Our survey crews map the beds of intake channels, ponds and settling basins for waterworks and hydro owners.
We need an unmanned echo-sounding float that two people on opposite banks draw across by rope.

1. Five units a year. Aim for a build cost under €7,000 each and under €12,000 of tooling in all.
2. It must fit a van bay of 1,050 x 850 x 650 mm high, weigh no more than 35 kg and draw no more than 300 mm.
3. Sound depths from 1 to 50 m within 2 per cent, in two ranges chosen on the float.
4. A total station follows our 360-degree prism, which has a 5/8 inch-11 socket and stands 98 mm tall. At 5 degrees of tilt, the prism and the sounder must stay within 50 mm of each other in plan.
5. The towing rope is 8 mm and the check rope 7 mm. Normal pull is 100 N, and tilt must then stay within 5 degrees. In a snag, each place where a rope is made fast must hold 900 N. The prism must take 200 N sideways.
6. Depths go by 2.4 GHz radio to our relay box, up to 100 m away.
7. Electrical power is 5 W. It runs 8 hours a day for five days between charges. It recharges within 12 hours, still closed, as crews do this in the rain.
8. IP65, in fresh or brackish water, and from -10 to 50 °C including storage in the van. Channels have a cross current.
9. Crews lower it level down channel walls. On hard ground it must stand by itself, with the sounder at least 50 mm clear.
10. The builder is a general engineering shop with machining, fabrication, plastics, printing and electronics benches. It also has the usual outside foundries, moulders, laminators and finishers.

**Design reasoning**

**1. What the water and the ropes ask**

The float must carry its own weight, for which I allow 30 kg, stay near level under a 100 N pull and survive 900 N at any rope point. Five 8-hour days at 5 W need 200 Wh. Five units a year means ten shells and twenty floats at most, so tooling counts for more than cycle time.

**2. One dry hull, four balls at the corners**

A single hull filling the van bay would be steady. But 35 kg would sink it only 39 mm (0.035 / (1.05 x 0.85)), so wind would push it about, and its shells would need a very large tool. Two long pontoons would lie broadside to the cross current.

I choose a narrow hexagonal hull for the electronics and four 230 mm balls on 710 x 600 mm centres. Balls drag the same from every side.

- Roll stiffness from the balls: 4 x 0.0415 m² x 0.30² x 9,810 x 0.01745 = 2.56 N m a degree, where centres 520 mm apart would give only 1.9. The hull's own waterplane adds only about 0.16.
- Displacement with the water at the balls' equators: hull 15.8 litres, half-balls 12.7, sounder, legs and fins about 1.4, so 29.9. At 30 kg the draught is 244 mm, and the lid joint stands 40 mm above the water.
- Tilt under tow, with the ropes near the waterline: 100 N x about 0.107 m gives 2.7 degrees along the hull, over about 4 N m a degree, and 4.2 degrees across it, over 2.56. These are estimates to be tested.

**3. Prism plumb over sounder**

Prism and sounder share the vertical centre line. Their centres are 465 mm apart in height (prism middle to sounder face), so 5 degrees shifts one against the other by 465 x sin 5° = 41 mm. A prism at one end would add a heading error. The sounder is a bought 200 kHz, 6 degree unit, whose M24 stem makes the only hole in the hull's floor.

**4. Shells that let the radio out**

A welded aluminium hull would shut in the 2.4 GHz signal, and an outside aerial would catch ropes. Glass laminate would work but takes hours of hand work a shell. An injection tool would swallow the tooling budget.

Hull and lid are therefore vacuum-formed from 10 mm ASA on the same tool, a choice the cost aim decides. The tool asks for 8.5 degrees of draft and a 22 mm shoulder radius. The mean wall is 6.7 mm. The flanges are faced to 4 mm, because their thickness sets the gasket's squeeze.

**5. A steel ring takes the pull, not the plastic**

An 8 mm laser-cut ring of 316 stainless lies under the hull's flange. It is the nut strip for the lid and the backing for all four corners, and it carries a towing eye at each tip. Separate corner plates would leave the tow to the ASA.

ASA grows more than steel: 329 mm x 75e-6 x 30 K = 0.74 mm at the outermost ear bolts. In the flanges, the screw and bush holes leave 1 mm all round. The hull is bonded on 1.2 mm foam tape and centred by four dowels in slots that point to the middle.

**6. A lid joint whose screws cannot crush the plastic**

A few latches would leave long spans of 4 mm flange to bow. I use 32 shoulder screws about 51 mm apart, seated on the steel. The gap is 12 - 1.2 - 4 - 4 = 2.8 mm, which squeezes a 4 mm sponge gasket by 30 per cent. Undoing 32 screws is slow, so charging, switching and range selection are all done from outside.

**7. Corners, towing eyes and handles**

Each float has a fin with two M8 bolts under an 8 mm stainless bracket. A 10 mm block between bracket and ring sets the floats lower, which raises the lid joint.

The floats are roto-moulded HDPE with a 3.5 mm wall. At twenty a year a plain aluminium shell mould suits them, and the fin comes in one piece with the ball.

Each rope has one eye, welded under a lug of the ring at the hull's tip, between the balls and 4.5 mm above the waterline. Eyes on posts over the brackets would clear the balls too, but they would sit 73 mm higher. On balls 520 mm apart, 100 N across the hull would then tilt the float about 9.5 degrees (18 N m over 1.9). At 900 N the lug sees 900 x 26.5 / 267 mm³ = 89 MPa where a lifting eye's hole narrows it, and 636 x (26.5 + 34) / 267 = 144 MPa if the rope climbs at 45 degrees, against a yield of 205.

Two strap handles on the ears at the check rope's end are for carrying. Three M8 lifting eyes, two on the towing-end ears and one at the opposite tip, surround the centre for lowering.

**8. Legs to stand on**

Four 32 x 6 mm flat-bar legs, tied by rods and tubes, hold the sounder's face 58 mm off the ground. They hang from the outer float bolts, so they need no holes of their own in the brackets.

**9. A week of power in a shut box**

A lead battery would give off hydrogen into the closed hull while charging. I choose lithium iron phosphate: 12.8 V x 18 Ah = 230 Wh, or 46 hours at 5 W. At 2 A it charges in 9 hours through a capped socket in the lid's wall.

It is ordered with a keyed outlet in its top in place of screw poles, because a lead battery would fit the clamp and could then be connected. Plain protection refuses charge below 0 °C and above 50 °C. This battery takes it up to 60 °C, and for frost it has a heating pad fed by the charger.

The battery stands upright. Laid flat with its 165 mm along the hull, it would run into the radio bracket. The price is a battery centre about 21 mm above the waterline.

The 3 mm aluminium tray sits on six 50 mm bosses glued to the floor, so no tray screw pierces the hull. That leaves 29 mm above the sounder's stem for its lead to bend.

**10. Wires**

- Battery plus runs through a 3 A fuse to the control board, up to the main switch and back.
- The lid's eight wires share one plug and a service loop, so the lid can be raised before it is unplugged.
- The sounder lead and the board link run under the tray and rise through 18 mm grommets.
- The sounder board has its own aluminium shield, with the desiccant strapped on top.

**Making**

- Formed, faced and routed: hull, lid.
- Roto-moulded: floats, with a plug welded into the vent hole.
- Laser-cut, bent where needed: ring, brackets, handles, legs, tray, battery angles, shield, radio bracket, desiccant strap, battery bar, gauge bezel, backing discs, switch plate.
- Turned: bushes, sleeves, bosses, prism socket and stem.
- Sawn: blocks and rails.
- Cut from sheet: gaskets, tape and battery pads.
- Etched and assembled: the two circuit boards.
- Bought: sounder, battery, radio, switches, gauge, charging socket, vent, eyes, fasteners and, still to be modelled, webbing loops.

**Assembly**

1. Weld the towing eyes under the ring and paint it. Press the dowels into it, tape it and bond it under the hull.
2. Seal in the sounder and tighten its nut.
3. Bolt on bushes, blocks, brackets, handles and lifting eyes.
4. Bolt on the floats and the welded leg frame.
5. Build the tray on the bench and bond it in as one. Plug in the sounder, then fit shield and desiccant.
6. Clamp and connect the battery, leaving the fuse out.
7. Fit out the lid. Stick the gasket to the hull, plug the lid in, fit the fuse and run the screws down crosswise.
8. Fit the prism and clamp it.

For service, the lid comes off, and the battery, fuse, desiccant and boards lift out from above.

**Check against the brief**

- Cost: not costed. The shared forming tool, simple float mould and laser-cut steel serve it, but build and tooling must be priced against €7,000 and €12,000 before release.
- Size: met, 940 x 830 x 580 mm in a bay of 1,050 x 850 x 650. Mass: met, 30 kg of 35. Draught: met, 244 mm of 300.
- Two ranges: the lid has a two-place selector, whose ranges are still to be set. Depth within 2 per cent, and radio at 100 m: to be tested. Sound runs at 1,402 m/s in fresh water at 0 °C and 1,482 at 20, almost 6 per cent apart, so a correction for water temperature must be added. The 6 degree beam covers about 5 m of bed at 50 m depth, so narrow features blur there.
- Prism to sounder: met, 41 mm of 50 at 5 degrees. Prism thread: met, by a 5/8-11 stud.
- Tilt at 100 N: to be tested, at about 2.7 degrees along the hull (10.7 N m over 4) and 4.2 across it (10.7 N m over 2.56), as a cross current drags the ropes out of line. A rope that climbs to the bank at 45 degrees would lift its tip by about 5 degrees (71 N x 0.281 m over 4), so crews must keep it flatter than that while they sound. A rope that also pulls across the hull must be flatter still: at 18 degrees it tilts the float 3 degrees along the hull (31 N x 0.388 m over 4) and 4 across it (95 N x 0.107 m over 2.56), which together make 5. Whether the banks allow so flat a rope is still to be asked of the buyer.
- Rope sizes: met, with a 25 mm opening in both towing eyes. 900 N on both: to be tested by a proof pull.
- 200 N on the prism: the stem sees about 100 MPa, of a yield of 205, with the load at the very top. The plastic roof is to be tested.
- 5 W: to be tested. Running time: 46 hours at that power in mild weather against 40, to be tested in frost. Cold and age may take only 13 per cent of the battery (30 / 230 Wh), or it must be larger. Charging: 9 hours of the 12 with the lid shut, met in mild weather; the plugged-in socket is to be tested in rain.
- IP65: to be tested, by air pressure through the vent hole and then a hose. Brackish water: to be tested.
- -10 to 50 °C: to be tested for charging, at both ends. At -10 °C the pad must hold the battery 10 K above the hull's air: 0.113 m² x 5 W/m² K x 10 K = 5.7 W, or 0.4 A of the charger's 2 A. 18 Ah at 1.6 A takes 11.3 hours, and warming up about a quarter of an hour more, which leaves little of the 12. At 50 °C the battery sheds about 1.5 W as it charges, so it runs about 3 K above the hull's air (1.5 / (0.113 x 5)), at 53 °C against its limit of 60. That holds only in the shade, so it must be charged there, and after a day in the sun it may have to cool first. The flange joint uses 0.74 mm of its 1 mm play if the lid is centred; the rest is to be tested.
- Standing clearance: met, 58 mm against 50. Level lowering: to be tested.

Still open: a snagged foot is estimated to bear about 400 N, less than the towing eyes, so the legs need a stronger section unless the buyer lets them bend in a snag. The handles leave only 24 mm under the strap, enough for a rope or a few fingers, so the strap must rise higher to take a hand. A snatching rope could crush those fingers, so the handles serve for carrying only. Two webbing loops, to be packed with each float but not in the model yet, are to do the same on the two lifting eyes at the other end. A lead battery would fit the clamp and must not be used; as it lacks the keyed outlet, it cannot be connected.

design.py (build123d, millimetres) builds the pieces and their assembly, and ends with product, the parts list, where each made piece names the folder of its shop programs. Its other words: bodies: what moves as one, the first standing still; joins: how the copies of a body hold; joints: a tree, each at 0 in the pose drawn; after: joints that move first; holds_by: the pair that keeps a setting, or hand, or load; cables: drawn only; order: each copy with the way it comes from, and how far; show: about six seconds of the product at work; comes_out: pulls right out; yearly: how many are made in a year; spec: the ratings, loads, sizes and flows of such a product. Part 1 of 2:

FILE: design.py
"""Towed echo-sounding float: a sealed hexagonal hull on four ball floats, with a sounder, a radio and a survey prism."""

import functools
import math

from build123d import *


LENGTH, WIDTH, HEIGHT = 940, 830, 580
ROOT2 = math.sqrt(2)
BASE = (Align.CENTER, Align.CENTER, Align.MIN)
HANG = (Align.CENTER, Align.CENTER, Align.MAX)
CLEAR = {3: 3.4, 4: 4.5, 5: 5.5, 6: 6.6, 8: 9}  # clearance holes
PITCH = {3: 0.5, 4: 0.7, 5: 0.8, 6: 1, 8: 1.25, 10: 1.5}
WASHER = {3: (3.2, 7, 0.5), 6: (6.4, 12, 1.6), 8: (8.4, 16, 1.6)}  # ISO 7089: bore, outside, thickness
WIDE_WASHER, SCREW_SEAL = (8.4, 24, 2), (3, 7.5, 1)  # ISO 7093 M8, bonded seal M3
NUT = {3: (5.5, 2.4, 4), 6: (10, 5.2, 7), 8: (13, 6.8, 9.2)}  # across flats, height, height with nylon insert

# Shells. Each hexagon is (half width, x + y on its slanted sides, radius at the side corners, radius at the tips).
WALL = 6.7
SHEET = 10  # the crown may stay as thick as the sheet, which its cuts and the screws through it allow for
FLANGE_T = 4  # faced to size, since it sets the gasket's squeeze; the sheet draws no thinner than 4.1, so there is stock everywhere
SHELL_FOOT = (157, 320, 50, 60)
SHELL_DEPTH, SHELL_DRAFT, SHOULDER_R, FOOT_R = 160, 8.5, 22, 4
SCREW_LINE, LID_SCREWS = (183, 355, 80, 80), 32
LID_MARGIN, HULL_MARGIN, DECK_EDGE_R = 11, 15, 3
RING_T, RING_GAP, TAPE_T = 8, 8, 1.2  # foam tape is the elastic bond between ring and hull
HEAT_PLAY = 1  # room all round each fastener for the shells to move on the steel ring; 40 K takes 0.99 at the ears
DOWEL, DOWEL_FIT, DOWEL_SLOT, DOWEL_SPAN = (5, 12), 0.02, (8, 5.3), (256, 2 * SCREW_LINE[0])  # ISO 2338; they centre the hull on the ring
LID_HEAD, LID_SHOULDER, LID_THREAD = (11, 2.8), (6, 12), 8  # the lid screws' shoulders seat on the ring, so no preload passes through plastic
LID_HOLE, GASKET_GAP = LID_SHOULDER[0] + 2 * HEAT_PLAY, LID_SHOULDER[1] - TAPE_T - 2 * FLANGE_T
GASKET_T, GASKET_INSIDE, GASKET_OUTSIDE = 4, 21, 9  # sponge, squeezed 30 %, so that the plastic flange does not bow between its screws
BOW_EYE_X, TOW_EYE_X, TOW_HOLE, LUG_R = -354, 388, 10.2, 17  # a towing eye hangs at each tip, clear of the bow eye's nut

# Corners, measured from a ball's centre: u outward along the diagonal, w across it.
BALL_D, FLOAT_WALL = 230, 3.5
FLOAT_X, FLOAT_Y, FLOAT_Z = (LENGTH - BALL_D) / 2, (WIDTH - BALL_D) / 2, 244
CORNERS = [(-1, -1), (-1, 1), (1, -1), (1, 1)]
FIN_U, FIN_W, FIN_T, FIN_CORNER_R, FIN_EDGE_R, FIN_BLEND_R = -131, 107, 18, 20, 6, 3
FIN_BOLT_U, FIN_BOLT_W = -110, 77
SLEEVE_D, FIN_HOLE = 14, 15.5  # the fin's holes allow for the moulding's scatter
BUNG_D, BUNG_HEAD, BUNG_SEAT = 10, (20, 3), 0.6  # the mould's vent, on a flat under the ball, and the plug welded into it
BUSH_D, BUSH_PROUD = 13, 0.2  # the ear bushes stand just above the plastic
BUSH_HOLE, BUSH_L = BUSH_D + 2 * HEAT_PLAY, TAPE_T + FLANGE_T + BUSH_PROUD
EAR_U, EAR_W, EAR_R, EAR_BLEND_R = -124, 70, 18, 20
EAR_BOLT_U, EAR_BOLT_W = -146, 50
BRACKET_T, BRACKET_IN, BRACKET_KNEE, BRACKET_OUT, BRACKET_BACK_W, BRACKET_GAP = 8, -170, -148, -84, 76, 4
BLOCK_L, BLOCK_W, BLOCK_T = 130, 25, 10
HANDLE_T, HANDLE_W, HANDLE_L, HANDLE_R, HANDLE_CROWN_R, HANDLE_SLOPE, HANDLE_RISE = 4, 24, 128, 5, 32, 60, 4
HANDLE_SPAN = (HANDLE_R + HANDLE_CROWN_R + HANDLE_T) * math.sin(math.radians(HANDLE_SLOPE)) + HANDLE_RISE * math.cos(math.radians(HANDLE_SLOPE))
TOW_EYE = dict(d=10, shank=RING_T, collar_d=25, collar_h=8, outside=45, inside=25, height=45)  # a forged blank with a plain shank, for welding
LIFT_EYE = dict(d=8, collar_d=16, collar_h=5, outside=32.6, inside=20, height=33.3)  # JIS B 1168 M8
LIFT_SHANK, BOW_SHANK = 45, 20  # through-bolted

# Leg frame.
LEG_T, LEG_W, LEG_R, LEG_Y, FOOT_L = 6, 32, 9, 244, 50
RAIL_D, LONG_RAIL_Z, CROSS_RAIL_Z = 8, 40, 60
CROSS_TUBE, RAIL_HOLE = (12, 2), 12.3  # outside and wall; open at both ends, so that it drains
LEG_X = FLOAT_X + (FIN_BOLT_U - FIN_BOLT_W) / ROOT2
LEG_REACH = FLOAT_Y + (FIN_BOLT_U + FIN_BOLT_W) / ROOT2 - LEG_Y  # from the web's inner face to the bolt
LONG_RAIL_L, CROSS_RAIL_L = round(2 * LEG_X + LEG_W - 8), 2 * (LEG_Y + LEG_T)

# Heights above the feet.
LEG_TOP = FLOAT_Z - FIN_T / 2
BRACKET_Z = FLOAT_Z + FIN_T / 2
BLOCK_Z = BRACKET_Z + BRACKET_T
RING_Z = BLOCK_Z + BLOCK_T
RING_TOP = RING_Z + RING_T
DECK_Z = RING_TOP + TAPE_T + FLANGE_T
EAR_Z = RING_TOP + BUSH_L
LID_Z = DECK_Z + GASKET_GAP
SHELL_TOP = FLANGE_T + SHELL_DEPTH
ROOF_Z = LID_Z + SHELL_TOP
KEEL_Z = DECK_Z - SHELL_TOP
FLOOR_Z = KEEL_Z + WALL
CEILING_Z = ROOF_Z - WALL
PAD_T, PAD_SET, CUT_PLAY = 1, 0.8, 0.4  # the lid fittings' gaskets, free and squeezed, and the play of their cut-outs
FITTING_Z = ROOF_Z + PAD_SET

# Prism mount. The stud is the survey standard, 5/8-11 UNC.
SOCKET_D, SOCKET_H, SOCKET_BORE, SOCKET_DEPTH = 42, 26, 16, 22
SOCKET_PCD, SOCKET_THREAD, SOCKET_DRILL = 26, 14, 17  # three blind M4 holes
DRAIN_D, DRAIN_Z = 3, SOCKET_H - SOCKET_DEPTH + 1  # from the floor of the bore to the far side
CLAMP_Z, CLAMP_SHANK, CLAMP_HEAD = 15, 20, (19, 14)
STEM_PLAY, STEM_L, STEM_COLLAR, STEM_GROOVE = 0.1, 20, (26, 4), (13, 7)
STEM_TIP, STEM_LAND, STEM_LEAD = 13, 1, 1.2  # a long taper and a land too short to wedge; the lead-in above the groove
SURVEY_D, SURVEY_PITCH, SURVEY_L, SURVEY_RELIEF = 25.4 * 5 / 8, 25.4 / 11, 14, (12.6, 4)
PRISM_Z = FITTING_Z + SOCKET_H + STEM_COLLAR[1]
PRISM_HUB, PRISM_H, PRISM_FACE, PRISM_CORNER, PRISM_TURN = (30, 16), 50, 24, 40, 48
GLASS_R, CAP_D, CAP_H, TIP_D = 24, 28, 20, 13
PRISM_EDGE_R, CAP_EDGE_R = 3, 6
PRISM_SCREW, PRISM_SCREW_R = (3, 3), 31  # one in each corner of the top
TIP_Z = PRISM_Z + PRISM_HUB[1] + PRISM_H + CAP_H

# Lid fittings.
GAUGE_X, GAUGE_PLATE, GAUGE_SCREWS, GAUGE_BODY, GAUGE_WINDOW, GAUGE_LENS = -118, (32, 46), (23, 37), (17, 27, 18), (19, 29), (11, 23)
GAUGE_FLANGE, BEZEL_T = 3, 1.5
LENS_RIM = (21, 31)  # lies under the bezel and its gasket
SELECTOR_X, SELECTOR_PLATE, SELECTOR_SCREWS, SELECTOR_BODY, SELECTOR_FLANGE, SELECTOR_TURN = 108, 30, 22, (18, 26), 4, 60
ROCKER_X, ROCKER_BEZEL, ROCKER_BODY, ROCKER_TILT = 157, (34, 20, 2.5), (29, 15, 20), 10
LEGEND_T, LEGEND_FROM, LEGEND_STEP, LEGEND_TO, LEGEND_WIDE, LEGEND_NARROW = 1.5, 124, 139, 192, 34, 23
ROCKER_W = 12
SPONGE_T, SPONGE_SET = 2, 1.3  # the main switch's gasket, free and squeezed
ROCKER_Z, BEZEL_Z = ROOF_Z + LEGEND_T + SPONGE_SET, FITTING_Z + GAUGE_FLANGE + PAD_SET
WING, TAB_L, TAB_GAP = 0.8, 6, 8  # the main switch's snap wings, and the two tabs under each fitting
VENT_H, VENT_THREAD, VENT_L, VENT_HOLE, VENT_FLATS, VENT_SEAT = 100, 12, 15, 12.5, 17, 24
CHARGE_X, CHARGE_H, CHARGE_BODY, CHARGE_NOSE, CHARGE_CAP = -80, 90, 12, (16, 1, 9), (20, 12)  # the charging socket has the selector's flange; its nose is M16 x 1

# Transducer, plumb under the prism; its stem is M24 x 1.5.
SOUNDER_D, SOUNDER_H, SOUNDER_STEM, SOUNDER_HOLE = 130, 60, (24, 1.5, 30), 24.5
SEAL_D, SEAL_T, SEAL_SET = 56, 3, 2.4
DISC_T, FLOOR_DISC_D, ROOF_DISC_D = 3, 100, 120  # spread a knock on transducer or prism into the plastic

# Tray and battery.
BOSS_FOOT, BOSS_D, BOSS_H, BOSS_THREAD, BOSS_DRILL, BOSS_BLEND_R = (36, 4), 16, 50, 15, 19, 3
STUD_X, BOSS_Y, BOSS_END_X, STUD_L, STUD_BELOW = 59, 70, 217, 200, 8
BOSSES = [*((i * STUD_X, j * BOSS_Y) for i in (-1, 1) for j in (-1, 1)), (-BOSS_END_X, 0), (BOSS_END_X, 0)]
PLATE_T, PLATE_R = 3, 4  # tray, battery angles and radio bracket
TRAY_X, TRAY_SIDE_X, TRAY_Y, TRAY_END_Y, TRAY_LIP = 232, 185, 91, 44, 24  # the lips also hold the battery's ends
TRAY_Z = FLOOR_Z + BOSS_H
TRAY_TOP = TRAY_Z + PLATE_T
BATTERY, OUTLET, OUTLET_BEAD, OUTLET_AT, POWER_PLUG = (77, 181, 165), (8, 16, 9), (0.8, 4, 6), (-28, -68), (12, 20, 16)  # 18 Ah block; its keyed outlet keeps a lead battery from being connected
BATTERY_VOLTS = 12.8  # four lithium iron phosphate cells, which give off no gas as they charge in the shut hull
CUSHION_T, CUSHION_SET = 3, 2.7  # the wing nuts squeeze the small pad; the wide mat hardly gives
ANGLE_X, ANGLE_FOOT, ANGLE_H, ANGLE_L = 39, 72, 45, 170
BAR = (146, 30, 5)
BATTERY_Z = TRAY_TOP + CUSHION_T
BAR_Z = BATTERY_Z + BATTERY[2] + CUSHION_SET
OUTLET_Z = BATTERY_Z + BATTERY[2]

# Boards; their low-voltage plugs are JST XH. Each plug is listed as (ways, y) on the board's inboard edge.
BOARD, BOARD_R, BOARD_HOLES, BOARD_X, BOARD_LIFT = (90, 120, 1.6), 3, (80, 110), 154, 10
BOARD_Z = TRAY_TOP + BOARD_LIFT
PLUG_PITCH, PLUG_IN, PLUG_H, HEADER_H = 2.5, 29, 9.8, 7
LINK_Y, ECHO_Y, RADIO_Y = -34, 32, 45
CONTROL_PLUGS = {"link": (7, LINK_Y), "battery": (2, -8), "lid": (8, 15), "radio": (4, RADIO_Y - 3)}
NV_WAYS, NV_PITCH = 3, 5  # the transducer's plug is JST NV, whose pitch suits its 220 V
NV_POST, NV_TAIL, NV_HOLE = (1.14, 11), 3.7, 1.7  # a square post, its solder tail, and its hole in the board
NV_BASE, NV_BACK = (8.5, 15, 3.2), 4.8  # the header's base, and from its posts to its back
NV_WALL, NV_PLUG, NV_LATCH = (1.7, 10, 9.4), (6.7, 14, 17.5), (1.9, 5, 11)  # heights of wall and plug count from the board
SOUNDER_PLUGS = {"link": (7, LINK_Y), "transducer": (NV_WAYS, ECHO_Y)}
PLUG_X, PLUG_Z, NV_PLUG_Z = BOARD_X - PLUG_IN, BOARD_Z + BOARD[2] + PLUG_H, BOARD_Z + BOARD[2] + NV_PLUG[2]
GROMMET_X, GROMMET = 92, (18, 22, 27, 24, 2)  # bore, panel hole, flange, entry lip, their height; a plug passes end on
GROMMETS = [(-GROMMET_X, LINK_Y), (GROMMET_X, LINK_Y), (GROMMET_X, ECHO_Y)]
CLIP, CLIP_SLOT, CLIP_X, ROOF_CLIP = (14, 19, 11), (13, 7), 30, (-45, -70)
SHIELD_X, SHIELD, SHIELD_T, SHIELD_R, SHIELD_EDGE, SHIELD_SCREWS, SHIELD_SNIP = 140, (124, 128, 52), 1.5, 1.5, 86, (80, 154), 10  # inside sizes
SHIELD_TOP = TRAY_TOP + SHIELD[2] + SHIELD_T
DRIER, DRIER_PLAY, STRAP_W, STRAP_L, STRAP_SCREW = (53, 102, 13), 0.5, 24, 92, 39
CLINCH_BODY, CLINCH_SHANK = (6.3, 1.5), (4.2, 0.9)  # self-clinching nut M3

# Radio bracket; heights on it count from the tray.
MAST_X, MAST_Y, MAST_W, MAST_H, MAST_FOOT, MAST_SCREWS = -76, 35, 102, 140, 30, (19, 70)
MAST_FACE = MAST_X - PLATE_T
RADIO, RADIO_PLATE, RADIO_SCREWS, RADIO_H, RADIO_PORT = (54, 80, 22), (76, 80, 2), (66, 60), 96, (-22, 9, 8)
AERIAL_D, AERIAL_L = 9, 108
FUSE_Y, FUSE_BOX, FUSE_SCREW = -5, (16, 40, 15), 25
MAST_HOLES = [*((RADIO_Y + i * RADIO_SCREWS[0] / 2, RADIO_H + j * RADIO_SCREWS[1] / 2) for i in (-1, 1) for j in (-1, 1)),
              (FUSE_Y, RADIO_H - FUSE_SCREW), (FUSE_Y, RADIO_H + FUSE_SCREW)]
MAST_FEET = [(MAST_X - MAST_SCREWS[0], MAST_Y + j * MAST_SCREWS[1] / 2) for j in (-1, 1)]


def grid(size):
    """The four corners of a centred rectangle."""
    return [(i * size[0] / 2, j * size[1] / 2) for i in (-1, 1) for j in (-1, 1)]


def corner(sx, sy, u=0, w=0, z=0):
    """A place at one corner of the hull: x points outward along the diagonal."""
    return Location((sx * FLOAT_X, sy * FLOAT_Y, z), (0, 0, math.degrees(math.atan2(sy, sx)))) * Location((u, w, 0))


def hexagon_points(half, reach):
    return [(reach, 0), (reach - half, half), (half - reach, half), (-reach, 0), (half - reach, -half), (reach - half, -half)]


def hexagon(sizes, grow=0):
    half, reach, side_r, tip_r = sizes
    with BuildSketch() as plan:
        Polygon(*hexagon_points(half + grow, reach + grow * ROOT2), align=None)
        fillet([v for v in plan.vertices() if abs(v.Y) > 1], side_r + grow)
        fillet([v for v in plan.vertices() if abs(v.Y) < 1], tip_r + grow)
    return plan.sketch


@functools.cache
def lid_screws():
    """Evenly spaced round the flange, with one at each tip."""
    line = hexagon(SCREW_LINE).wire()
    start = line.param_at_point((line.bounding_box().max.X, 0, 0))
    spots = [line.position_at((start + k / LID_SCREWS) % 1) for k in range(LID_SCREWS)]
    return [(round(p.X, 2), round(p.Y, 2)) for p in spots]


EAR_BOLTS = [tuple(corner(*c, EAR_BOLT_U, w).position)[:2] for c in CORNERS for w in (-EAR_BOLT_W, EAR_BOLT_W)]
EAR_EYES = [tuple(corner(*c, EAR_BOLT_U).position)[:2] for c in CORNERS[2:]]
GAUGE_HOLES = [(GAUGE_X + x, y) for x, y in grid(GAUGE_SCREWS)]
SELECTOR_HOLES = [(SELECTOR_X + x, y) for x, y in grid((SELECTOR_SCREWS, SELECTOR_SCREWS))]
DOWELS = grid(DOWEL_SPAN)


def far_wall(x, height):
    """A place on the outside of the lid's +y wall, with z outward."""
    return Location((x, SHELL_FOOT[0] - height * math.tan(math.radians(SHELL_DRAFT)), FLANGE_T + height), (SHELL_DRAFT - 90, 0, 0))


VENT, CHARGE = far_wall(0, VENT_H), far_wall(CHARGE_X, CHARGE_H)
CHARGE_HOLES = [CHARGE * Pos(x, y) for x, y in grid((SELECTOR_SCREWS, SELECTOR_SCREWS))]


def deck_plan():
    """The hull's flange with its four ears."""
    flange = hexagon(SCREW_LINE, HULL_MARGIN)
    with BuildSketch() as plan:
        add(flange)
        with Locations(*[corner(*c, EAR_U) for c in CORNERS]):
            RectangleRounded(120, 2 * EAR_W, EAR_R, align=(Align.MAX, Align.CENTER))
        roots = [v for v in plan.vertices() for c in CORNERS
                 if abs(abs((p := (corner(*c).inverse() * Location(tuple(v))).position).Y) - EAR_W) < 0.01 and EAR_U - 100 < p.X < EAR_U - EAR_R - 1]
        fillet(roots, EAR_BLEND_R)
    return plan.sketch


@functools.cache
def dome(inset):
    """The form of lid and hull on a slab, inset from its outside. Inset by the wall, it is the forming tool; what that leaves below z = 0 is faced off."""
    half, reach, side_r, tip_r = SHELL_FOOT
    slope = math.radians(SHELL_DRAFT)
    back = inset / math.cos(slope) - inset * math.tan(slope)
    with BuildPart() as form:
        with BuildSketch(Plane.XY.offset(FLANGE_T - inset)):
            Polygon(*hexagon_points(half - back, reach - back * ROOT2), align=None)
        extrude(amount=SHELL_DEPTH, taper=SHELL_DRAFT)
        upright = lambda: [e for e in form.edges().filter_by(GeomType.LINE) if e.bounding_box().size.Z > SHELL_DEPTH / 2]
        fillet([e for e in upright() if abs(e.center().Y) < 1], tip_r - inset)
        fillet([e for e in upright() if abs(abs(e.center().X) - (reach - half)) < 15 and abs(e.center().Y) > half / 2], side_r - inset)
        fillet(form.faces().sort_by(Axis.Z)[-1].edges(), SHOULDER_R - inset)
        with BuildSketch(Plane.XY.offset(FLANGE_T - inset)):
            Rectangle(2 * reach + 80, 2 * half + 220)
        extrude(amount=-20 - inset)
        slab = [f for f in form.faces().filter_by(Axis.Z) if f.inner_wires()][0]
        fillet(slab.inner_wires()[0].edges(), FOOT_R + inset)
    return form.part


def make_lid():
    outside, inside, rim = dome(0), dome(WALL), hexagon(SCREW_LINE, LID_MARGIN)
    screws = lid_screws()
    with BuildPart() as lid:
        add(outside)
        add(inside, mode=Mode.SUBTRACT)
        extrude(rim, amount=SHELL_TOP + 1, dir=(0, 0, 1), mode=Mode.INTERSECT)
        with BuildSketch():
            with Locations(*screws):
                Circle(LID_HOLE / 2)
            with PolarLocations(SOCKET_PCD / 2, 3):
                Circle(CLEAR[4] / 2)
            with Locations(*GAUGE_HOLES, *SELECTOR_HOLES):
                Circle(CLEAR[3] / 2)
            with Locations((GAUGE_X, 0)):
                RectangleRounded(GAUGE_BODY[0] + CUT_PLAY, GAUGE_BODY[1] + CUT_PLAY, 2.5)
            with Locations((SELECTOR_X, 0)):
                Circle((SELECTOR_BODY[0] + CUT_PLAY) / 2)
            with Locations((ROCKER_X, 0)):
                RectangleRounded(ROCKER_BODY[0] + 2 * (WING + CUT_PLAY), ROCKER_BODY[1] + 2 * CUT_PLAY, 2.5)
        extrude(amount=SHELL_TOP + 1, mode=Mode.SUBTRACT)
        with Locations(VENT):
            Cylinder(VENT_HOLE / 2, 4 * WALL, mode=Mode.SUBTRACT)
        with Locations(CHARGE):
            Cylinder((SELECTOR_BODY[0] + CUT_PLAY) / 2, 4 * WALL, mode=Mode.SUBTRACT)
        with Locations(*CHARGE_HOLES):
            Cylinder(CLEAR[3] / 2, 4 * WALL, mode=Mode.SUBTRACT)
    return lid.part


def make_hull():
    """Built flange down, as it is formed."""
    outside, inside, rim = dome(0), dome(WALL), deck_plan()
    screws = lid_screws()
    with BuildPart() as hull:
        add(outside)
        add(inside, mode=Mode.SUBTRACT)
        extrude(rim, amount=SHELL_TOP + 1, dir=(0, 0, 1), mode=Mode.INTERSECT)
        fillet(hull.faces().sort_by(Axis.Z)[0].outer_wire().edges(), DECK_EDGE_R)
        with BuildSketch():
            with Locations(*screws):
                Circle(LID_HOLE / 2)
            with Locations(*EAR_BOLTS, *EAR_EYES):
                Circle(BUSH_HOLE / 2)
            with Locations(*[Location((x, y), math.degrees(math.atan2(y, x))) for x, y in DOWELS]):  # the slots point to the centre, so the hull grows freely about it
                SlotOverall(*DOWEL_SLOT)
            Circle(SOUNDER_HOLE / 2)
        extrude(amount=SHELL_TOP + 1, mode=Mode.SUBTRACT)
    return hull.part


def ring_plan():
    deck, opening = deck_plan(), hexagon(SHELL_FOOT, RING_GAP)
    with BuildSketch() as plan:
        add(deck)
        SlotOverall(2 * (TOW_EYE_X + LUG_R), 2 * LUG_R)  # the opening leaves a lug of it at each tip
        fillet([v for v in plan.vertices() if abs(abs(v.Y) - LUG_R) < 0.01 and abs(v.X) < TOW_EYE_X - 1], 12)
        add(opening, mode=Mode.SUBTRACT)
        with Locations(*EAR_BOLTS, *EAR_EYES, (BOW_EYE_X, 0)):
            Circle(CLEAR[8] / 2, mode=Mode.SUBTRACT)
        with Locations((-TOW_EYE_X, 0), (TOW_EYE_X, 0)):
            Circle(TOW_HOLE / 2, mode=Mode.SUBTRACT)
    return plan.sketch


def make_flange_ring():
    """Nut strip for the lid screws and backing plate for the four corners, in one."""
    plan, screws = ring_plan(), lid_screws()
    with BuildPart() as ring:
        extrude(plan, amount=RING_T, dir=(0, 0, 1))
        with Locations(*screws):
            Hole(5 / 2)  # M5
        with Locations(*DOWELS):
            Hole((DOWEL[0] - DOWEL_FIT) / 2)
    return ring.part


def make_ring_tape():
    deck, opening, screws = deck_plan(), hexagon(SHELL_FOOT, RING_GAP), lid_screws()
    with BuildPart() as tape:
        with BuildSketch():
            add(deck)
            add(opening, mode=Mode.SUBTRACT)
            with Locations(*screws, *DOWELS):
                Circle(LID_HOLE / 2, mode=Mode.SUBTRACT)
            with Locations(*EAR_BOLTS, *EAR_EYES):
                Circle(BUSH_HOLE / 2, mode=Mode.SUBTRACT)
        extrude(amount=TAPE_T)
    return tape.part


def make_lid_gasket():
    outside, inside, screws = hexagon(SCREW_LINE, GASKET_OUTSIDE), hexagon(SCREW_LINE, -GASKET_INSIDE), lid_screws()
    with BuildPart() as gasket:
        with BuildSketch():
            add(outside)
            add(inside, mode=Mode.SUBTRACT)
            with Locations(*screws):
                Circle(LID_HOLE / 2, mode=Mode.SUBTRACT)
        extrude(amount=GASKET_T)
    return gasket.part


def make_ring(bore, outside, thickness):
    """Any plain ring: washer, bush, disc or flat seal."""
    with BuildPart() as ring:
        Cylinder(outside / 2, thickness, align=BASE)
        Hole(bore / 2)
    return ring.part


def make_ear_bush():
    """Takes a corner bolt's squeeze off the hull's plastic, down to the flange ring."""
    return make_ring(CLEAR[8], BUSH_D, BUSH_L)


@functools.cache
def ball_and_fin(inset):
    """The float's form, inset from its outside. The mould's two pins line the bolt holes, so they are sealed."""
    with BuildPart() as fin:
        with BuildSketch():
            with Locations((FIN_U + inset, 0)):
                Rectangle(-FIN_U - inset, 2 * (FIN_W - inset), align=(Align.MIN, Align.CENTER))
        extrude(amount=FIN_T / 2 - inset, both=True)
        fillet(fin.edges().filter_by(Axis.Z).group_by(Axis.X)[0], FIN_CORNER_R - inset)
        fillet([e for e in fin.edges() if abs(e.center().Z) > 1 and e.center().X < -1], FIN_EDGE_R - inset)
    with BuildPart() as form:
        Sphere(BALL_D / 2 - inset)
        add(fin.part)
        fillet([e for e in form.edges() if e.center().X < -20 and all(abs((e @ t).length - BALL_D / 2 + inset) < 0.01 and abs((e @ t).Z) < FIN_T for t in (0, 0.5, 1))], FIN_BLEND_R + inset)
        with Locations((FIN_BOLT_U, -FIN_BOLT_W), (FIN_BOLT_U, FIN_BOLT_W)):
            Cylinder(FIN_HOLE / 2 + inset, FIN_T + 2, mode=Mode.SUBTRACT)
        split(bisect_by=Plane.XY.offset(BUNG_SEAT + inset - BALL_D / 2))
    return form.part


def make_float():
    outside, inside = ball_and_fin(0), ball_and_fin(FLOAT_WALL)
    with BuildPart() as ball:
        add(outside)
        add(inside, mode=Mode.SUBTRACT)
        Cylinder(BUNG_D / 2, BALL_D / 2, align=HANG, mode=Mode.SUBTRACT)
    return ball.part


def make_float_sleeve():
    """Takes the bolt's squeeze off the hollow fin."""
    with BuildPart() as sleeve:
        Cylinder(SLEEVE_D / 2, FIN_T, align=BASE)
        chamfer(sleeve.edges().filter_by(GeomType.CIRCLE).sort_by(Axis.Z)[-1], 0.5)
        Hole(CLEAR[8] / 2)
    return sleeve.part


def make_float_bracket():
    with BuildPart() as bracket:
        with BuildSketch() as plan:
            Polygon((BRACKET_OUT, -FIN_W), (BRACKET_OUT, FIN_W), (BRACKET_KNEE, FIN_W), (BRACKET_IN, BRACKET_BACK_W),
                    (BRACKET_IN, -BRACKET_BACK_W), (BRACKET_KNEE, -FIN_W), align=None)
            fillet(plan.vertices(), 10)
            Circle(BALL_D / 2 + BRACKET_GAP, mode=Mode.SUBTRACT)
            fillet([v for v in plan.vertices() if abs(math.hypot(v.X, v.Y) - BALL_D / 2 - BRACKET_GAP) < 0.01], 6)
        extrude(amount=BRACKET_T)
        with Locations((EAR_BOLT_U, 0), *[(u, s * w) for u, w in ((FIN_BOLT_U, FIN_BOLT_W), (EAR_BOLT_U, EAR_BOLT_W)) for s in (-1, 1)]):
            Hole(CLEAR[8] / 2)
    return bracket.part


def make_bracket_block():
    """Drops the bracket below its ear; a lifting eye's shank passes through the middle hole."""
    with BuildPart() as block:
        Box(BLOCK_W, BLOCK_L, BLOCK_T, align=BASE)
        with GridLocations(0, EAR_BOLT_W, 1, 3):
            Hole(CLEAR[8] / 2)
    return block.part


def make_handle():
    middle_r, crown_r = HANDLE_R + HANDLE_T / 2, HANDLE_CROWN_R + HANDLE_T / 2
    with BuildPart() as handle:
        with BuildSketch(Plane.YZ):
            with BuildLine():
                foot = Line((-HANDLE_L / 2, HANDLE_T / 2), (-HANDLE_SPAN, HANDLE_T / 2))
                knee = JernArc(foot @ 1, foot % 1, middle_r, HANDLE_SLOPE)
                rise = PolarLine(knee @ 1, HANDLE_RISE, HANDLE_SLOPE)
                crown = JernArc(rise @ 1, rise % 1, crown_r, -2 * HANDLE_SLOPE)
                fall = PolarLine(crown @ 1, HANDLE_RISE, -HANDLE_SLOPE)
                heel = JernArc(fall @ 1, fall % 1, middle_r, HANDLE_SLOPE)
                Line(heel @ 1, (HANDLE_L / 2, HANDLE_T / 2))
            trace(line_width=HANDLE_T)
        extrude(amount=HANDLE_W / 2, both=True)
        fillet([e for e in handle.edges().filter_by(Axis.Z) if abs(e.center().Y) > HANDLE_L / 2 - 1], 3)
        with GridLocations(0, 2 * EAR_BOLT_W, 1, 2):
            Hole(CLEAR[8] / 2)
    return handle.part


def bent(points, thickness, radius):
    """The section of a bent strip, from its centre line and inside radius."""
    with BuildSketch() as section:
        with BuildLine():
            FilletPolyline(*points, radius=radius + thickness / 2)
        trace(line_width=thickness)
    return section.sketch


def make_leg():
    """A C of flat bar: the web's inner face is y = 0, and foot and head point outward."""
    half = LEG_T / 2
    section = bent([(FOOT_L, half), (half, half), (half, LEG_TOP - half), (LEG_REACH + LEG_W / 2, LEG_TOP - half)], LEG_T, LEG_R)
    with BuildPart() as leg:
        extrude(Plane.YZ * section, amount=LEG_W / 2, both=True)
        ends = [e for e in leg.edges().filter_by(Axis.Z) if e.center().Y > LEG_REACH]
        fillet([e for e in ends if e.center().Z > LEG_TOP / 2], LEG_W / 2 - 1)
        fillet([e for e in leg.edges().filter_by(Axis.Z) if e.center().Y > FOOT_L - 1], 3)
        with Locations((0, LEG_REACH, LEG_TOP)):
            Hole(CLEAR[8] / 2, LEG_T + 1)
        with Locations(Location((0, 0, CROSS_RAIL_Z), (90, 0, 0))):
            Hole(RAIL_HOLE / 2, LEG_T + 1)
    return leg.part


def make_long_rail():
    with BuildPart() as rail:
        Cylinder(RAIL_D / 2, LONG_RAIL_L, rotation=(0, 90, 0))
    return rail.part


def make_cross_rail():
    outside, wall = CROSS_TUBE
    with BuildPart() as rail:
        with BuildSketch(Plane.YZ):
            Circle(outside / 2)
            Circle(outside / 2 - wall, mode=Mode.SUBTRACT)
        extrude(amount=CROSS_RAIL_L / 2, both=True)
    return rail.part


def make_prism_socket():
    """Bore and screw holes are all blind, so that rain has no way into the lid; the bore drains to the side."""
    with BuildPart() as socket:
        Cylinder(SOCKET_D / 2, SOCKET_H, align=BASE)
        chamfer(socket.faces().sort_by(Axis.Z)[-1].edges(), 3)
        with Locations((0, 0, SOCKET_H)):
            CounterSinkHole(SOCKET_BORE / 2, SOCKET_BORE / 2 + 0.5, SOCKET_DEPTH, 90)
        with PolarLocations(SOCKET_PCD / 2, 3):
            Cylinder(4 / 2, SOCKET_THREAD, align=BASE, mode=Mode.SUBTRACT)  # M4
            Cylinder((4 - PITCH[4]) / 2, SOCKET_DRILL, align=BASE, mode=Mode.SUBTRACT)
        with Locations(Location((0, 0, CLAMP_Z), (0, -90, 0))):
            Cylinder(6 / 2, SOCKET_D, align=BASE, mode=Mode.SUBTRACT)  # M6
        with Locations(Location((0, SOCKET_BORE / 2 - DRAIN_D, DRAIN_Z), (-90, 0, 0))):
            Cylinder(DRAIN_D / 2, SOCKET_D, align=BASE, mode=Mode.SUBTRACT)
    return socket.part


def make_prism_stem():
    """Rests on its collar; the thumb screw bears on the floor of the groove."""
    r, (collar_d, collar_h), (groove_d, groove_w) = (SOCKET_BORE - STEM_PLAY) / 2, STEM_COLLAR, STEM_GROOVE
    groove, top, (relief_d, relief_w) = CLAMP_Z - SOCKET_H, collar_h + SURVEY_L, SURVEY_RELIEF
    low, high = groove - groove_w / 2, groove + groove_w / 2
    with BuildPart() as stem:
        with BuildSketch(Plane.XZ):
            Polygon((0, -STEM_L), (STEM_TIP / 2, -STEM_L), (r, low - STEM_LAND), (r, low), (groove_d / 2, low),
                    (groove_d / 2, high), (r - STEM_LEAD, high), (r, high + STEM_LEAD), (r, 0), (collar_d / 2, 0), (collar_d / 2, collar_h),
                    (relief_d / 2, collar_h), (relief_d / 2, collar_h + relief_w), (SURVEY_D / 2, collar_h + relief_w),
                    (SURVEY_D / 2, top - 1.5), (SURVEY_D / 2 - 1.5, top), (0, top), align=None)
        revolve(axis=Axis.Z)
    return stem.part


def socket_disc(diameter, thickness):
    with BuildPart() as disc:
        Cylinder(diameter / 2, thickness, align=BASE)
        with PolarLocations(SOCKET_PCD / 2, 3):
            Hole(CLEAR[4] / 2)
    return disc.part


def make_roof_disc():
    return socket_disc(ROOF_DISC_D, DISC_T)


def make_socket_gasket():
    return socket_disc(SOCKET_D, PAD_T)


def make_floor_disc():
    return make_ring(SOUNDER_HOLE, FLOOR_DISC_D, DISC_T)


def make_transducer_seal():
    return make_ring(SOUNDER_HOLE, SEAL_D, SEAL_T)


def gauge_frame(window, thickness):
    with BuildPart() as frame:
        with BuildSketch():
            RectangleRounded(*GAUGE_PLATE, 3)
            RectangleRounded(*window, 2.5, mode=Mode.SUBTRACT)
        extrude(amount=thickness)
        with GridLocations(*GAUGE_SCREWS, 2, 2):
            Hole(CLEAR[3] / 2)
    return frame.part


def make_gauge_bezel():
    return gauge_frame(GAUGE_WINDOW, BEZEL_T)


def make_gauge_gasket():
    return gauge_frame((GAUGE_BODY[0] + CUT_PLAY, GAUGE_BODY[1] + CUT_PLAY), PAD_T)


def make_selector_gasket():
    with BuildPart() as gasket:
        with BuildSketch():
            RectangleRounded(SELECTOR_PLATE, SELECTOR_PLATE, 3)
        extrude(amount=PAD_T)
        Hole((SELECTOR_BODY[0] + CUT_PLAY) / 2)
        with GridLocations(SELECTOR_SCREWS, SELECTOR_SCREWS, 2, 2):
            Hole(CLEAR[3] / 2)
    return gasket.part


def make_switch_plate():
    """The bright strip under the main switch, built about the rocker. The switch snaps into it."""
    start, step, end = LEGEND_FROM - ROCKER_X, LEGEND_STEP - ROCKER_X, LEGEND_TO - ROCKER_X
    with BuildPart() as plate:
        with BuildSketch() as plan:
            with Locations((start, 0)):
                Rectangle(step - start, LEGEND_WIDE, align=(Align.MIN, Align.CENTER))
                Rectangle(end - start, LEGEND_NARROW, align=(Align.MIN, Align.CENTER))
            fillet(plan.vertices(), 1.5)
            RectangleRounded(ROCKER_BODY[0] + CUT_PLAY, ROCKER_BODY[1] + CUT_PLAY, 2.5, mode=Mode.SUBTRACT)
        extrude(amount=LEGEND_T)
    return plate.part


def make_switch_gasket():
    with BuildPart() as gasket:
        with BuildSketch():
            RectangleRounded(*ROCKER_BEZEL[:2], 2)
            RectangleRounded(*ROCKER_BODY[:2], 2.5, mode=Mode.SUBTRACT)
        extrude(amount=SPONGE_T)
    return gasket.part


def make_tray_boss():
    foot_d, foot_h = BOSS_FOOT
    with BuildPart() as boss:
        with BuildSketch(Plane.XZ) as section:
            Polygon((0, 0), (foot_d / 2, 0), (foot_d / 2, foot_h), (BOSS_D / 2, foot_h), (BOSS_D / 2, BOSS_H - 0.5), (BOSS_D / 2 - 0.5, BOSS_H),
                    (3, BOSS_H), (3, BOSS_H - BOSS_THREAD), (2.5, BOSS_H - BOSS_THREAD), (2.5, BOSS_H - BOSS_DRILL),
                    (0, BOSS_H - BOSS_DRILL - 2.5 / math.tan(math.radians(70))), align=None)  # M6
            fillet(section.vertices().sort_by_distance((BOSS_D / 2, foot_h, 0))[0], BOSS_BLEND_R)
        revolve(axis=Axis.Z)
    return boss.part


BOARD_POSTS = [(side * BOARD_X + x, y) for side in (-1, 1) for x, y in grid(BOARD_HOLES)]
SHIELD_FEET = [(SHIELD_X + x, y) for x, y in grid(SHIELD_SCREWS)]
STUDS = [(-STUD_X, 0), (STUD_X, 0)]


def tray_floor():
    """The flat part of the tray, between its two lips."""
    flat = TRAY_Y - PLATE_R
    with BuildSketch() as plan:
        Polygon(*[(side * x, side * y) for side in (1, -1) for x, y in ((TRAY_SIDE_X, -flat), (TRAY_X, -TRAY_END_Y), (TRAY_X, TRAY_END_Y), (TRAY_SIDE_X, flat))], align=None)
        fillet([v for v in plan.vertices() if abs(v.X) > TRAY_X - 1], 10)
        with Locations(*BOSSES, *STUDS):
            Circle(CLEAR[6] / 2, mode=Mode.SUBTRACT)
        with Locations(*GROMMETS):
            Circle(GROMMET[1] / 2, mode=Mode.SUBTRACT)
    return plan.sketch


def make_tray():
    side, half = TRAY_Y + PLATE_T / 2, PLATE_T / 2
    floor, lips = tray_floor(), bent([(-side, TRAY_LIP), (-side, half), (side, half), (side, TRAY_LIP)], PLATE_T, PLATE_R)
    with BuildPart() as tray:
        extrude(Plane.YZ * lips, amount=TRAY_SIDE_X, both=True)
        Box(2 * TRAY_X, 2 * (TRAY_Y - PLATE_R), 2 * TRAY_LIP, mode=Mode.SUBTRACT)
        extrude(floor, amount=PLATE_T, dir=(0, 0, 1))
        with Locations(*BOARD_POSTS, *SHIELD_FEET, *MAST_FEET):
            Hole(3 / 2)  # M3
    return tray.part


def make_battery_angle():
    """Built about the battery's centre."""
    web = ANGLE_X + PLATE_T / 2
    section = bent([(ANGLE_FOOT, PLATE_T / 2), (web, PLATE_T / 2), (web, ANGLE_H)], PLATE_T, PLATE_R)
    with BuildPart() as angle:
        extrude(Plane.XZ * section, amount=ANGLE_L / 2, both=True)
        with Locations((STUD_X, 0)), GridLocations(0, BOSS_Y, 1, 3):
            Hole(CLEAR[6] / 2)
    return angle.part


def make_battery_bar():
    with BuildPart() as bar:
        with BuildSketch():
            RectangleRounded(*BAR[:2], 6)
        extrude(amount=BAR[2])
        with Locations(*STUDS):
            Hole(CLEAR[6] / 2)
    return bar.part


def cushion(length):
    with BuildPart() as pad:
        with BuildSketch():
            RectangleRounded(BATTERY[0] - 4, length, 3)
        extrude(amount=CUSHION_T)
    return pad.part


def make_battery_mat():
    return cushion(BATTERY[1] - 8)


def make_bar_pad():
    return cushion(BAR[1])


def make_shield():
    """A hat over the sounder board, closed by a flap at each end."""
    half, top = SHIELD_T / 2, SHIELD[2] + SHIELD_T / 2
    end, side = SHIELD[0] / 2 + half, SHIELD[1] / 2 + half
    hat = bent([(-SHIELD_EDGE, half), (-side, half), (-side, top), (side, top), (side, half), (SHIELD_EDGE, half)], SHIELD_T, SHIELD_R)
    flaps = bent([(-end, 1), (-end, top), (end, top), (end, 1)], SHIELD_T, SHIELD_R)
    with BuildPart() as shield:
        extrude(Plane.YZ * hat, amount=SHIELD[0] / 2 - SHIELD_R, both=True)
        extrude(Plane.XZ * flaps, amount=SHIELD[1] / 2 - SHIELD_R, both=True)
        chamfer([e for e in shield.edges().filter_by(Axis.Z) if abs(e.center().Y) > SHIELD_EDGE - 1], SHIELD_SNIP)
        with GridLocations(*SHIELD_SCREWS, 2, 2):
            Hole(CLEAR[3] / 2)
        with GridLocations(2 * STRAP_SCREW, 0, 2, 1):
            Hole(CLINCH_SHANK[0] / 2)
    return shield.part


def make_desiccant_strap():
    """A hat across the tin, with a tongue bent down at each of its ends."""
    half, top = SHIELD_T / 2, DRIER[2] + SHIELD_T / 2
    side, end = (size / 2 + DRIER_PLAY + half for size in DRIER[:2])
    hat = bent([(-STRAP_L / 2, half), (-side, half), (-side, top), (side, top), (side, half), (STRAP_L / 2, half)], SHIELD_T, SHIELD_R)
    tongues = bent([(-end, 1), (-end, top), (end, top), (end, 1)], SHIELD_T, SHIELD_R)
    with BuildPart() as strap:
        extrude(Plane.XZ * hat, amount=STRAP_W / 2, both=True)
        extrude(Plane.YZ * tongues, amount=STRAP_W / 2, both=True)
        with GridLocations(2 * STRAP_SCREW, 0, 2, 1):
            Hole(CLEAR[3] / 2)
    return strap.part


def make_radio_bracket():
    """Holds radio and fuse above the waterline; its back is x = 0."""
    half = PLATE_T / 2
    section = bent([(-MAST_FOOT, half), (-half, half), (-half, MAST_H)], PLATE_T, PLATE_R)
    with BuildPart() as mast:
        extrude(Plane.XZ * section, amount=MAST_W / 2, both=True)
        fillet(mast.edges().filter_by(Axis.X).group_by(Axis.Z)[-1], 6)
        with Locations(*[(x - MAST_X, y - MAST_Y) for x, y in MAST_FEET]):
            Hole(CLEAR[3] / 2)
        with Locations(*[Location((0, y - MAST_Y, z), (0, 90, 0)) for y, z in MAST_HOLES]):
            Hole(3 / 2)  # M3
    return mast.part


def make_board():
    with BuildPart() as board:
        with BuildSketch():
            RectangleRounded(*BOARD[:2], BOARD_R)
        extrude(amount=BOARD[2])
        with GridLocations(*BOARD_HOLES, 2, 2):
            Hole(3.2 / 2)
    return board.part


def make_control_board():
    return make_board()


def make_sounder_board():
    blank = make_board()
    with BuildPart() as board:
        add(blank)
        with Locations((-PLUG_IN, ECHO_Y)), GridLocations(0, NV_PITCH, 1, NV_WAYS):
            Hole(NV_HOLE / 2)
    return board.part


# Bought units, by their outsides.

def make_transducer():
    stem_d, _, stem_l = SOUNDER_STEM
    with BuildPart() as unit:
        Cylinder(SOUNDER_D / 2, SOUNDER_H, align=HANG)
        fillet(unit.edges().filter_by(GeomType.CIRCLE), 12)
        Cylinder(stem_d / 2, stem_l, align=BASE)
    return unit.part


def outlet_form(play=0):
    """The battery's outlet. Its two cut corners let the plug on one way round, and a bead on each long side catches it."""
    x, y, (bead, low, high) = OUTLET[0] / 2 + play, OUTLET[1] / 2 + play, OUTLET_BEAD
    with BuildPart() as form:
        with BuildSketch():
            Polygon((-x, -y), (x, -y), (x, y - 2), (x - 2, y), (2 - x, y), (-x, y - 2), align=None)
        extrude(amount=OUTLET[2] + 2 * play)
        with BuildSketch(Plane.XZ):
            Polygon((-x - bead, low - play), (x + bead, low - play), (x, high + play), (-x, high + play), align=None)
        extrude(amount=4 + play, both=True)
    return form.part


def make_battery():
    outlet = outlet_form()
    with BuildPart() as battery:
        Box(*BATTERY, align=BASE)
        fillet(battery.edges().filter_by(Axis.Z), 4)
        with Locations((*OUTLET_AT, BATTERY[2])):
            add(outlet)
    return battery.part


def make_power_plug():
    """Clicks over the battery's outlet; its wires leave at the side."""
    outlet = outlet_form(0.1)
    with BuildPart() as plug:
        Box(*POWER_PLUG, align=BASE)
        add(outlet, mode=Mode.SUBTRACT)
    return plug.part


def prism_faces():
    """The six slanted faces, z outward and x from the long edge toward the short one."""
    lean = math.degrees(math.atan2(PRISM_CORNER - PRISM_FACE, PRISM_H))
    middle = PRISM_HUB[1] + PRISM_H / 2
    return [Rot(0, 0, 60 * k) * Pos((PRISM_FACE + PRISM_CORNER) / 2, 0, middle) * Rot(180 * (k % 2 == 0), 0, 0) * Rot(0, 90 - lean, 0) * Pos(-6, 0, 0) for k in range(6)]


PRISM_SCREWS = [Rot(0, 0, 120 * k) * Pos(PRISM_SCREW_R, 0, PRISM_HUB[1] + PRISM_H) for k in range(3)]


def make_prism_glass():
    """A corner cube."""
    with BuildPart() as glass:
        with BuildSketch() as face:
            RegularPolygon(GLASS_R, 3)
        loft([face.face(), Vertex(0, 0, -GLASS_R / ROOT2)], ruled=True)
    return glass.part


def make_prism():
    glass, faces, top = make_prism_glass(), prism_faces(), PRISM_HUB[1] + PRISM_H
    with BuildPart() as prism:
        with Locations((0, 0, PRISM_HUB[1])):
            Cylinder(2 * PRISM_CORNER, PRISM_H, align=BASE)
        with Locations(*faces):
            Box(200, 200, 100, align=BASE, mode=Mode.SUBTRACT)
        fillet(prism.edges(), PRISM_EDGE_R)
        with Locations(*faces):
            add(glass, mode=Mode.SUBTRACT)
        Cylinder(PRISM_HUB[0] / 2, PRISM_HUB[1], align=BASE)
        Cylinder(SURVEY_D / 2, SURVEY_L + 1.5, align=BASE, mode=Mode.SUBTRACT)
        with Locations((0, 0, top)):
            Cylinder(CAP_D / 2, CAP_H, align=BASE)
        fillet(prism.faces().sort_by(Axis.Z)[-1].edges(), CAP_EDGE_R)
        with Locations(*PRISM_SCREWS):
            Hole(PRISM_SCREW[0] / 2, PRISM_SCREW[1])
    return prism.part


def make_prism_tip():
    with BuildPart() as tip:
        Cylinder(TIP_D / 2, HEIGHT - TIP_Z, align=BASE)
        fillet(tip.faces().sort_by(Axis.Z)[-1].edges(), TIP_D / 2 - 1)
    return tip.part


def make_thumb_screw():
    head_d, head_h = CLAMP_HEAD
    with BuildPart() as screw:
        Cylinder(head_d / 2, head_h, align=BASE)
        chamfer(screw.edges().filter_by(GeomType.CIRCLE), 1)
        with PolarLocations(head_d / 2 + 0.4, 14, start_angle=6):
            Cylinder(1.1, head_h, align=BASE, mode=Mode.SUBTRACT)
        Cylinder(6 / 2, CLAMP_SHANK, align=HANG)
    return screw.part


def tabs(z):
    with BuildPart() as pair:
        with Locations((0, -TAB_GAP / 2, z), (0, TAB_GAP / 2, z)):
            Box(4.8, 0.8, TAB_L, align=HANG)
    return pair.part


def make_gauge():
    poles = tabs(-GAUGE_BODY[2])
    with BuildPart() as gauge:
        with BuildSketch():
            RectangleRounded(*GAUGE_PLATE, 3)
        extrude(amount=GAUGE_FLANGE)
        with BuildSketch():
            RectangleRounded(*GAUGE_BODY[:2], 2.5)
        extrude(amount=-GAUGE_BODY[2])
        with BuildSketch(Plane.XY.offset(GAUGE_FLANGE)):
            RectangleRounded(*LENS_RIM, 4)
        extrude(amount=-1, mode=Mode.SUBTRACT)
        with GridLocations(*GAUGE_SCREWS, 2, 2):
            Hole(CLEAR[3] / 2)
        add(poles)
    return gauge.part


def make_gauge_lens():
    with BuildPart() as lens:
        with BuildSketch():
            RectangleRounded(*GAUGE_LENS, 2)
        extrude(amount=3)
        fillet(lens.faces().sort_by(Axis.Z)[-1].edges(), 1)
        with BuildSketch():
            RectangleRounded(*LENS_RIM, 4)
        extrude(amount=1)
    return lens.part


def make_selector():
    poles = tabs(-SELECTOR_BODY[1])
    with BuildPart() as switch:
        with BuildSketch():
            RectangleRounded(SELECTOR_PLATE, SELECTOR_PLATE, 3)
        extrude(amount=SELECTOR_FLANGE)
        Cylinder(SELECTOR_BODY[0] / 2, SELECTOR_BODY[1], align=HANG)
        with Locations((0, 0, SELECTOR_FLANGE)):
            Hole(6.1 / 2, 12)
        with GridLocations(SELECTOR_SCREWS, SELECTOR_SCREWS, 2, 2):
            Hole(CLEAR[3] / 2)
        add(poles)
    return switch.part


def make_selector_knob():
    with BuildPart() as knob:
        Cone(11, 9, 7, align=BASE)
        with BuildSketch():
            SlotOverall(23, 7)
        extrude(amount=15)
        fillet(knob.faces().sort_by(Axis.Z)[-1].edges(), 1.5)
        Cylinder(6 / 2, 11, align=HANG)
    return knob.part

def make_rocker_switch():
    poles, grip, end = tabs(-ROCKER_BODY[2]), SPONGE_SET + LEGEND_T, ROCKER_BODY[0] / 2
    with BuildPart() as switch:
        with BuildSketch():
            RectangleRounded(*ROCKER_BEZEL[:2], 2)
        extrude(amount=ROCKER_BEZEL[2])
        chamfer(switch.faces().sort_by(Axis.Z)[-1].edges(), 1)
        with BuildSketch():
            RectangleRounded(*ROCKER_BODY[:2], 2.5)
        extrude(amount=-ROCKER_BODY[2])
        with Locations((-end, 0, -0.5), (end, 0, -0.5)):  # room for the wings to spring into
            Box(3, 9, grip + 9, align=HANG, mode=Mode.SUBTRACT)
        with BuildSketch(Plane.XZ):
            for side in (-1, 1):  # snap wings
                Polygon(*[(side * (end + WING - 1), -grip), (side * (end - 1), -grip - 10), (side * end, -grip - 10), (side * (end + WING), -grip)][::side], align=None)
        extrude(amount=4, both=True)
        with Locations((0, 0, ROCKER_BEZEL[2])):
            Box(25, ROCKER_W + 0.2, 10, align=HANG, mode=Mode.SUBTRACT)
        add(poles)
    return switch.part


def make_rocker():
    with BuildPart() as rocker:
        with BuildSketch(Plane.XZ):
            Polygon((0, -4), (11.5, -1), (11, 5), (0, 3.5), (-11, 5), (-11.5, -1), align=None)
        extrude(amount=ROCKER_W / 2, both=True)
    return rocker.part


def make_vent():
    with BuildPart() as vent:
        with BuildSketch():
            RegularPolygon(VENT_FLATS / 2, 6, major_radius=False)
        extrude(amount=5)
        Cylinder(VENT_SEAT / 2, 2, align=BASE)
        Cylinder(16 / 2, 8, align=BASE)
        fillet(vent.faces().sort_by(Axis.Z)[-1].edges(), 2)
        Cylinder(VENT_THREAD / 2, VENT_L, align=HANG)
    return vent.part


def make_vent_gasket():
    return make_ring(VENT_THREAD, VENT_SEAT, PAD_T)


def make_charge_socket():
    """Two recessed female contacts, and a key that takes the charger's plug one way round."""
    poles, (nose_d, _, nose_l) = tabs(-CHARGE_BODY), CHARGE_NOSE
    with BuildPart() as socket:
        with BuildSketch():
            RectangleRounded(SELECTOR_PLATE, SELECTOR_PLATE, 3)
        extrude(amount=SELECTOR_FLANGE)
        with GridLocations(SELECTOR_SCREWS, SELECTOR_SCREWS, 2, 2):
            Hole(CLEAR[3] / 2)
        Cylinder(SELECTOR_BODY[0] / 2, CHARGE_BODY, align=HANG)
        Cylinder(nose_d / 2, SELECTOR_FLANGE + nose_l, align=BASE)
        with BuildSketch(Plane.XY.offset(SELECTOR_FLANGE + nose_l)):
            Circle(nose_d / 2 - 2)
            Circle(nose_d / 2 - 3.5, mode=Mode.SUBTRACT)
            with Locations((nose_d / 2 - 3.5, 0)):
                Rectangle(2, 2)
            with GridLocations(0, 4, 1, 2):
                Circle(0.8)
        extrude(amount=-7, mode=Mode.SUBTRACT)
        add(poles)
    return socket.part


def make_charge_cap():
    """Its liner seals on the end of the socket's nose."""
    (outside, height), (nose_d, _, nose_l) = CHARGE_CAP, CHARGE_NOSE
    with BuildPart() as cap:
        Cylinder(outside / 2, height, align=BASE)
        chamfer(cap.faces().sort_by(Axis.Z)[-1].edges(), 1)
        with PolarLocations(outside / 2 + 0.5, 14):
            Cylinder(1, height, align=BASE, mode=Mode.SUBTRACT)
        Cylinder(nose_d / 2, nose_l - 1, align=BASE, mode=Mode.SUBTRACT)
    return cap.part


def make_float_plug():
    with BuildPart() as plug:
        Cylinder(BUNG_HEAD[0] / 2, BUNG_HEAD[1], align=HANG)
        Cylinder(BUNG_D / 2, FLOAT_WALL, align=BASE)
        chamfer([*plug.faces().sort_by(Axis.Z)[0].edges(), *plug.faces().sort_by(Axis.Z)[-1].edges()], 1)
    return plug.part


def make_radio():
    """Its back is z = 0, and y points up."""
    port_y, port_d, port_l = RADIO_PORT
    with BuildPart() as radio:
        Box(*RADIO, align=BASE)
        fillet(radio.faces().sort_by(Axis.Z)[-1].edges(), 2)
        Box(*RADIO_PLATE, align=BASE)
        with GridLocations(*RADIO_SCREWS, 2, 2):
            Hole(CLEAR[3] / 2)
        with Locations((0, port_y, RADIO[2])):
            Cylinder(port_d / 2, port_l, align=BASE)
        with Locations(Location((0, RADIO[1] / 2, RADIO[2] / 2), (-90, 0, 0))):
            Cylinder(6.35 / 2, 7, align=BASE)  # SMA jack, 1/4-36
    return radio.part


def make_aerial():
    with BuildPart() as aerial:
        Cylinder(AERIAL_D / 2 + 0.5, 22, align=BASE)
        Cone(AERIAL_D / 2, AERIAL_D / 2 - 1, AERIAL_L, align=BASE)
        fillet(aerial.faces().sort_by(Axis.Z)[-1].edges(), 2.5)
        Cylinder(6.35 / 2, 7.5, align=BASE, mode=Mode.SUBTRACT)
    return aerial.part


def make_fuse_holder():
    with BuildPart() as holder:
        Box(*FUSE_BOX, align=BASE)
        with BuildSketch():
            SlotCenterToCenter(2 * FUSE_SCREW, 9, rotation=90)
        extrude(amount=RADIO_PLATE[2])
        with GridLocations(0, 2 * FUSE_SCREW, 1, 2):
            Hole(CLEAR[3] / 2)
        with Locations((0, 0, FUSE_BOX[2])):
            Box(0.7, 14.5, 7, align=HANG, mode=Mode.SUBTRACT)
    return holder.part


def make_fuse():
    with BuildPart() as fuse:
        Box(5, 19, 12, align=BASE)
        Box(0.7, 14.5, 6.5, align=HANG)
    return fuse.part


def make_desiccant():
    with BuildPart() as tin:
        with BuildSketch():
            RectangleRounded(*DRIER[:2], 8)
        extrude(amount=DRIER[2])
        fillet(tin.edges().filter_by(Plane.XY), 2)
    return tin.part


def make_header(ways):
    """JST XH top-entry header; the pins run along y, and the slot keys the plug."""
    length = (ways - 1) * PLUG_PITCH + 4.9
    with BuildPart() as header:
        Box(5.75, length, HEADER_H, align=BASE)
        with Locations((0, 0, 2)):
            Box(4.2, length - 1.5, HEADER_H, align=BASE, mode=Mode.SUBTRACT)
        with Locations((2.5, 0, 3)):
            Box(2, 1.6, HEADER_H, align=BASE, mode=Mode.SUBTRACT)
    return header.part


def make_plug(ways):
    length = (ways - 1) * PLUG_PITCH + 4.9
    with BuildPart() as plug:
        with Locations((0, 0, 2)):
            Box(4.1, length - 1.6, PLUG_H - 2, align=BASE)
        with Locations((2.3, 0, 3.5)):
            Box(1, 1.4, PLUG_H - 3.5, align=BASE)
        with Locations((0, 0, PLUG_H)):
            Box(5.7, length, 1, align=HANG)
    return plug.part


def make_transducer_header():
    """JST B03P-NV; the posts run along y, and the wall keys the plug and takes its latch."""
    with BuildPart() as header:
        with Locations((NV_BACK - NV_BASE[0], 0)):
            Box(*NV_BASE, align=(Align.MIN, Align.CENTER, Align.MIN))
            Box(*NV_WALL, align=(Align.MIN, Align.CENTER, Align.MIN))
        with Locations((0, 0, -NV_TAIL)), GridLocations(0, NV_PITCH, 1, NV_WAYS):
            Box(NV_POST[0], NV_POST[0], NV_TAIL + NV_POST[1], align=BASE)
    return header.part


def make_transducer_plug():
    """JST NVR-03; its latch hangs over the header's wall."""
    (depth, length, top), latch_x = NV_PLUG, NV_BACK - NV_BASE[0] - 0.1
    with BuildPart() as plug:
        with Locations((NV_BACK, 0, top)):
            Box(depth, length, top - NV_BASE[2], align=(Align.MAX, Align.CENTER, Align.MAX))
        with Locations((latch_x, 0, top)):
            Box(*NV_LATCH, align=(Align.MAX, Align.CENTER, Align.MAX))
        with Locations((latch_x, 0, NV_WALL[2] + 2)):
            Box(-latch_x, NV_LATCH[1], 2, align=(Align.MIN, Align.CENTER, Align.MIN))
        with GridLocations(0, NV_PITCH, 1, NV_WAYS):
            Box(NV_POST[0] + 0.1, NV_POST[0] + 0.1, NV_POST[1] + 0.5, align=BASE, mode=Mode.SUBTRACT)
    return plug.part


def make_grommet():
    bore, hole, outside, entry, lip = GROMMET
    with BuildPart() as grommet:
        with BuildSketch(Plane.XZ):
            Polygon((bore / 2, -lip), (hole / 2 - 0.5, -lip), (entry / 2, 0), (hole / 2, 0), (hole / 2, PLATE_T), (outside / 2, PLATE_T),
                    (outside / 2 - 1, PLATE_T + lip), (bore / 2, PLATE_T + lip), align=None)
        revolve(axis=Axis.Z)
    return grommet.part


def make_cable_clip():
    """Hangs from its sticky pad at z = 0; cables pass along x."""
    with BuildPart() as clip:
        Box(CLIP[0] + 5, CLIP[1] + 5, 1.5, align=HANG)
        Box(*CLIP, align=HANG)
        with Locations((0, 0, -CLIP[2] / 2)):
            Box(2 * CLIP[0], *CLIP_SLOT, mode=Mode.SUBTRACT)
    return clip.part


# Standard parts.

def make_eye_bolt(d, shank, collar_d, collar_h, outside, inside, height):
    """The ring stands in the XZ plane."""
    with BuildPart() as eye:
        Cone(collar_d / 2, collar_d / 2 - 2, collar_h, align=BASE)
        with Locations(Location((0, 0, height - outside / 2), (90, 0, 0))):
            Torus((outside + inside) / 4, (outside - inside) / 4 - 0.05, rotation=(0, 0, 90))
        Cylinder(d / 2, shank, align=HANG)
    return eye.part


def make_cap_screw(d, length):
    """ISO 4762"""
    with BuildPart() as screw:
        Cylinder(0.75 * d + 0.5, d, align=BASE)
        chamfer(screw.faces().sort_by(Axis.Z)[-1].edges(), d / 10)
        with BuildSketch(Plane.XY.offset(d)):
            RegularPolygon(0.375 * d, 6, major_radius=False)
        extrude(amount=-0.55 * d, mode=Mode.SUBTRACT)
        Cylinder(d / 2, length, align=HANG)
    return screw.part
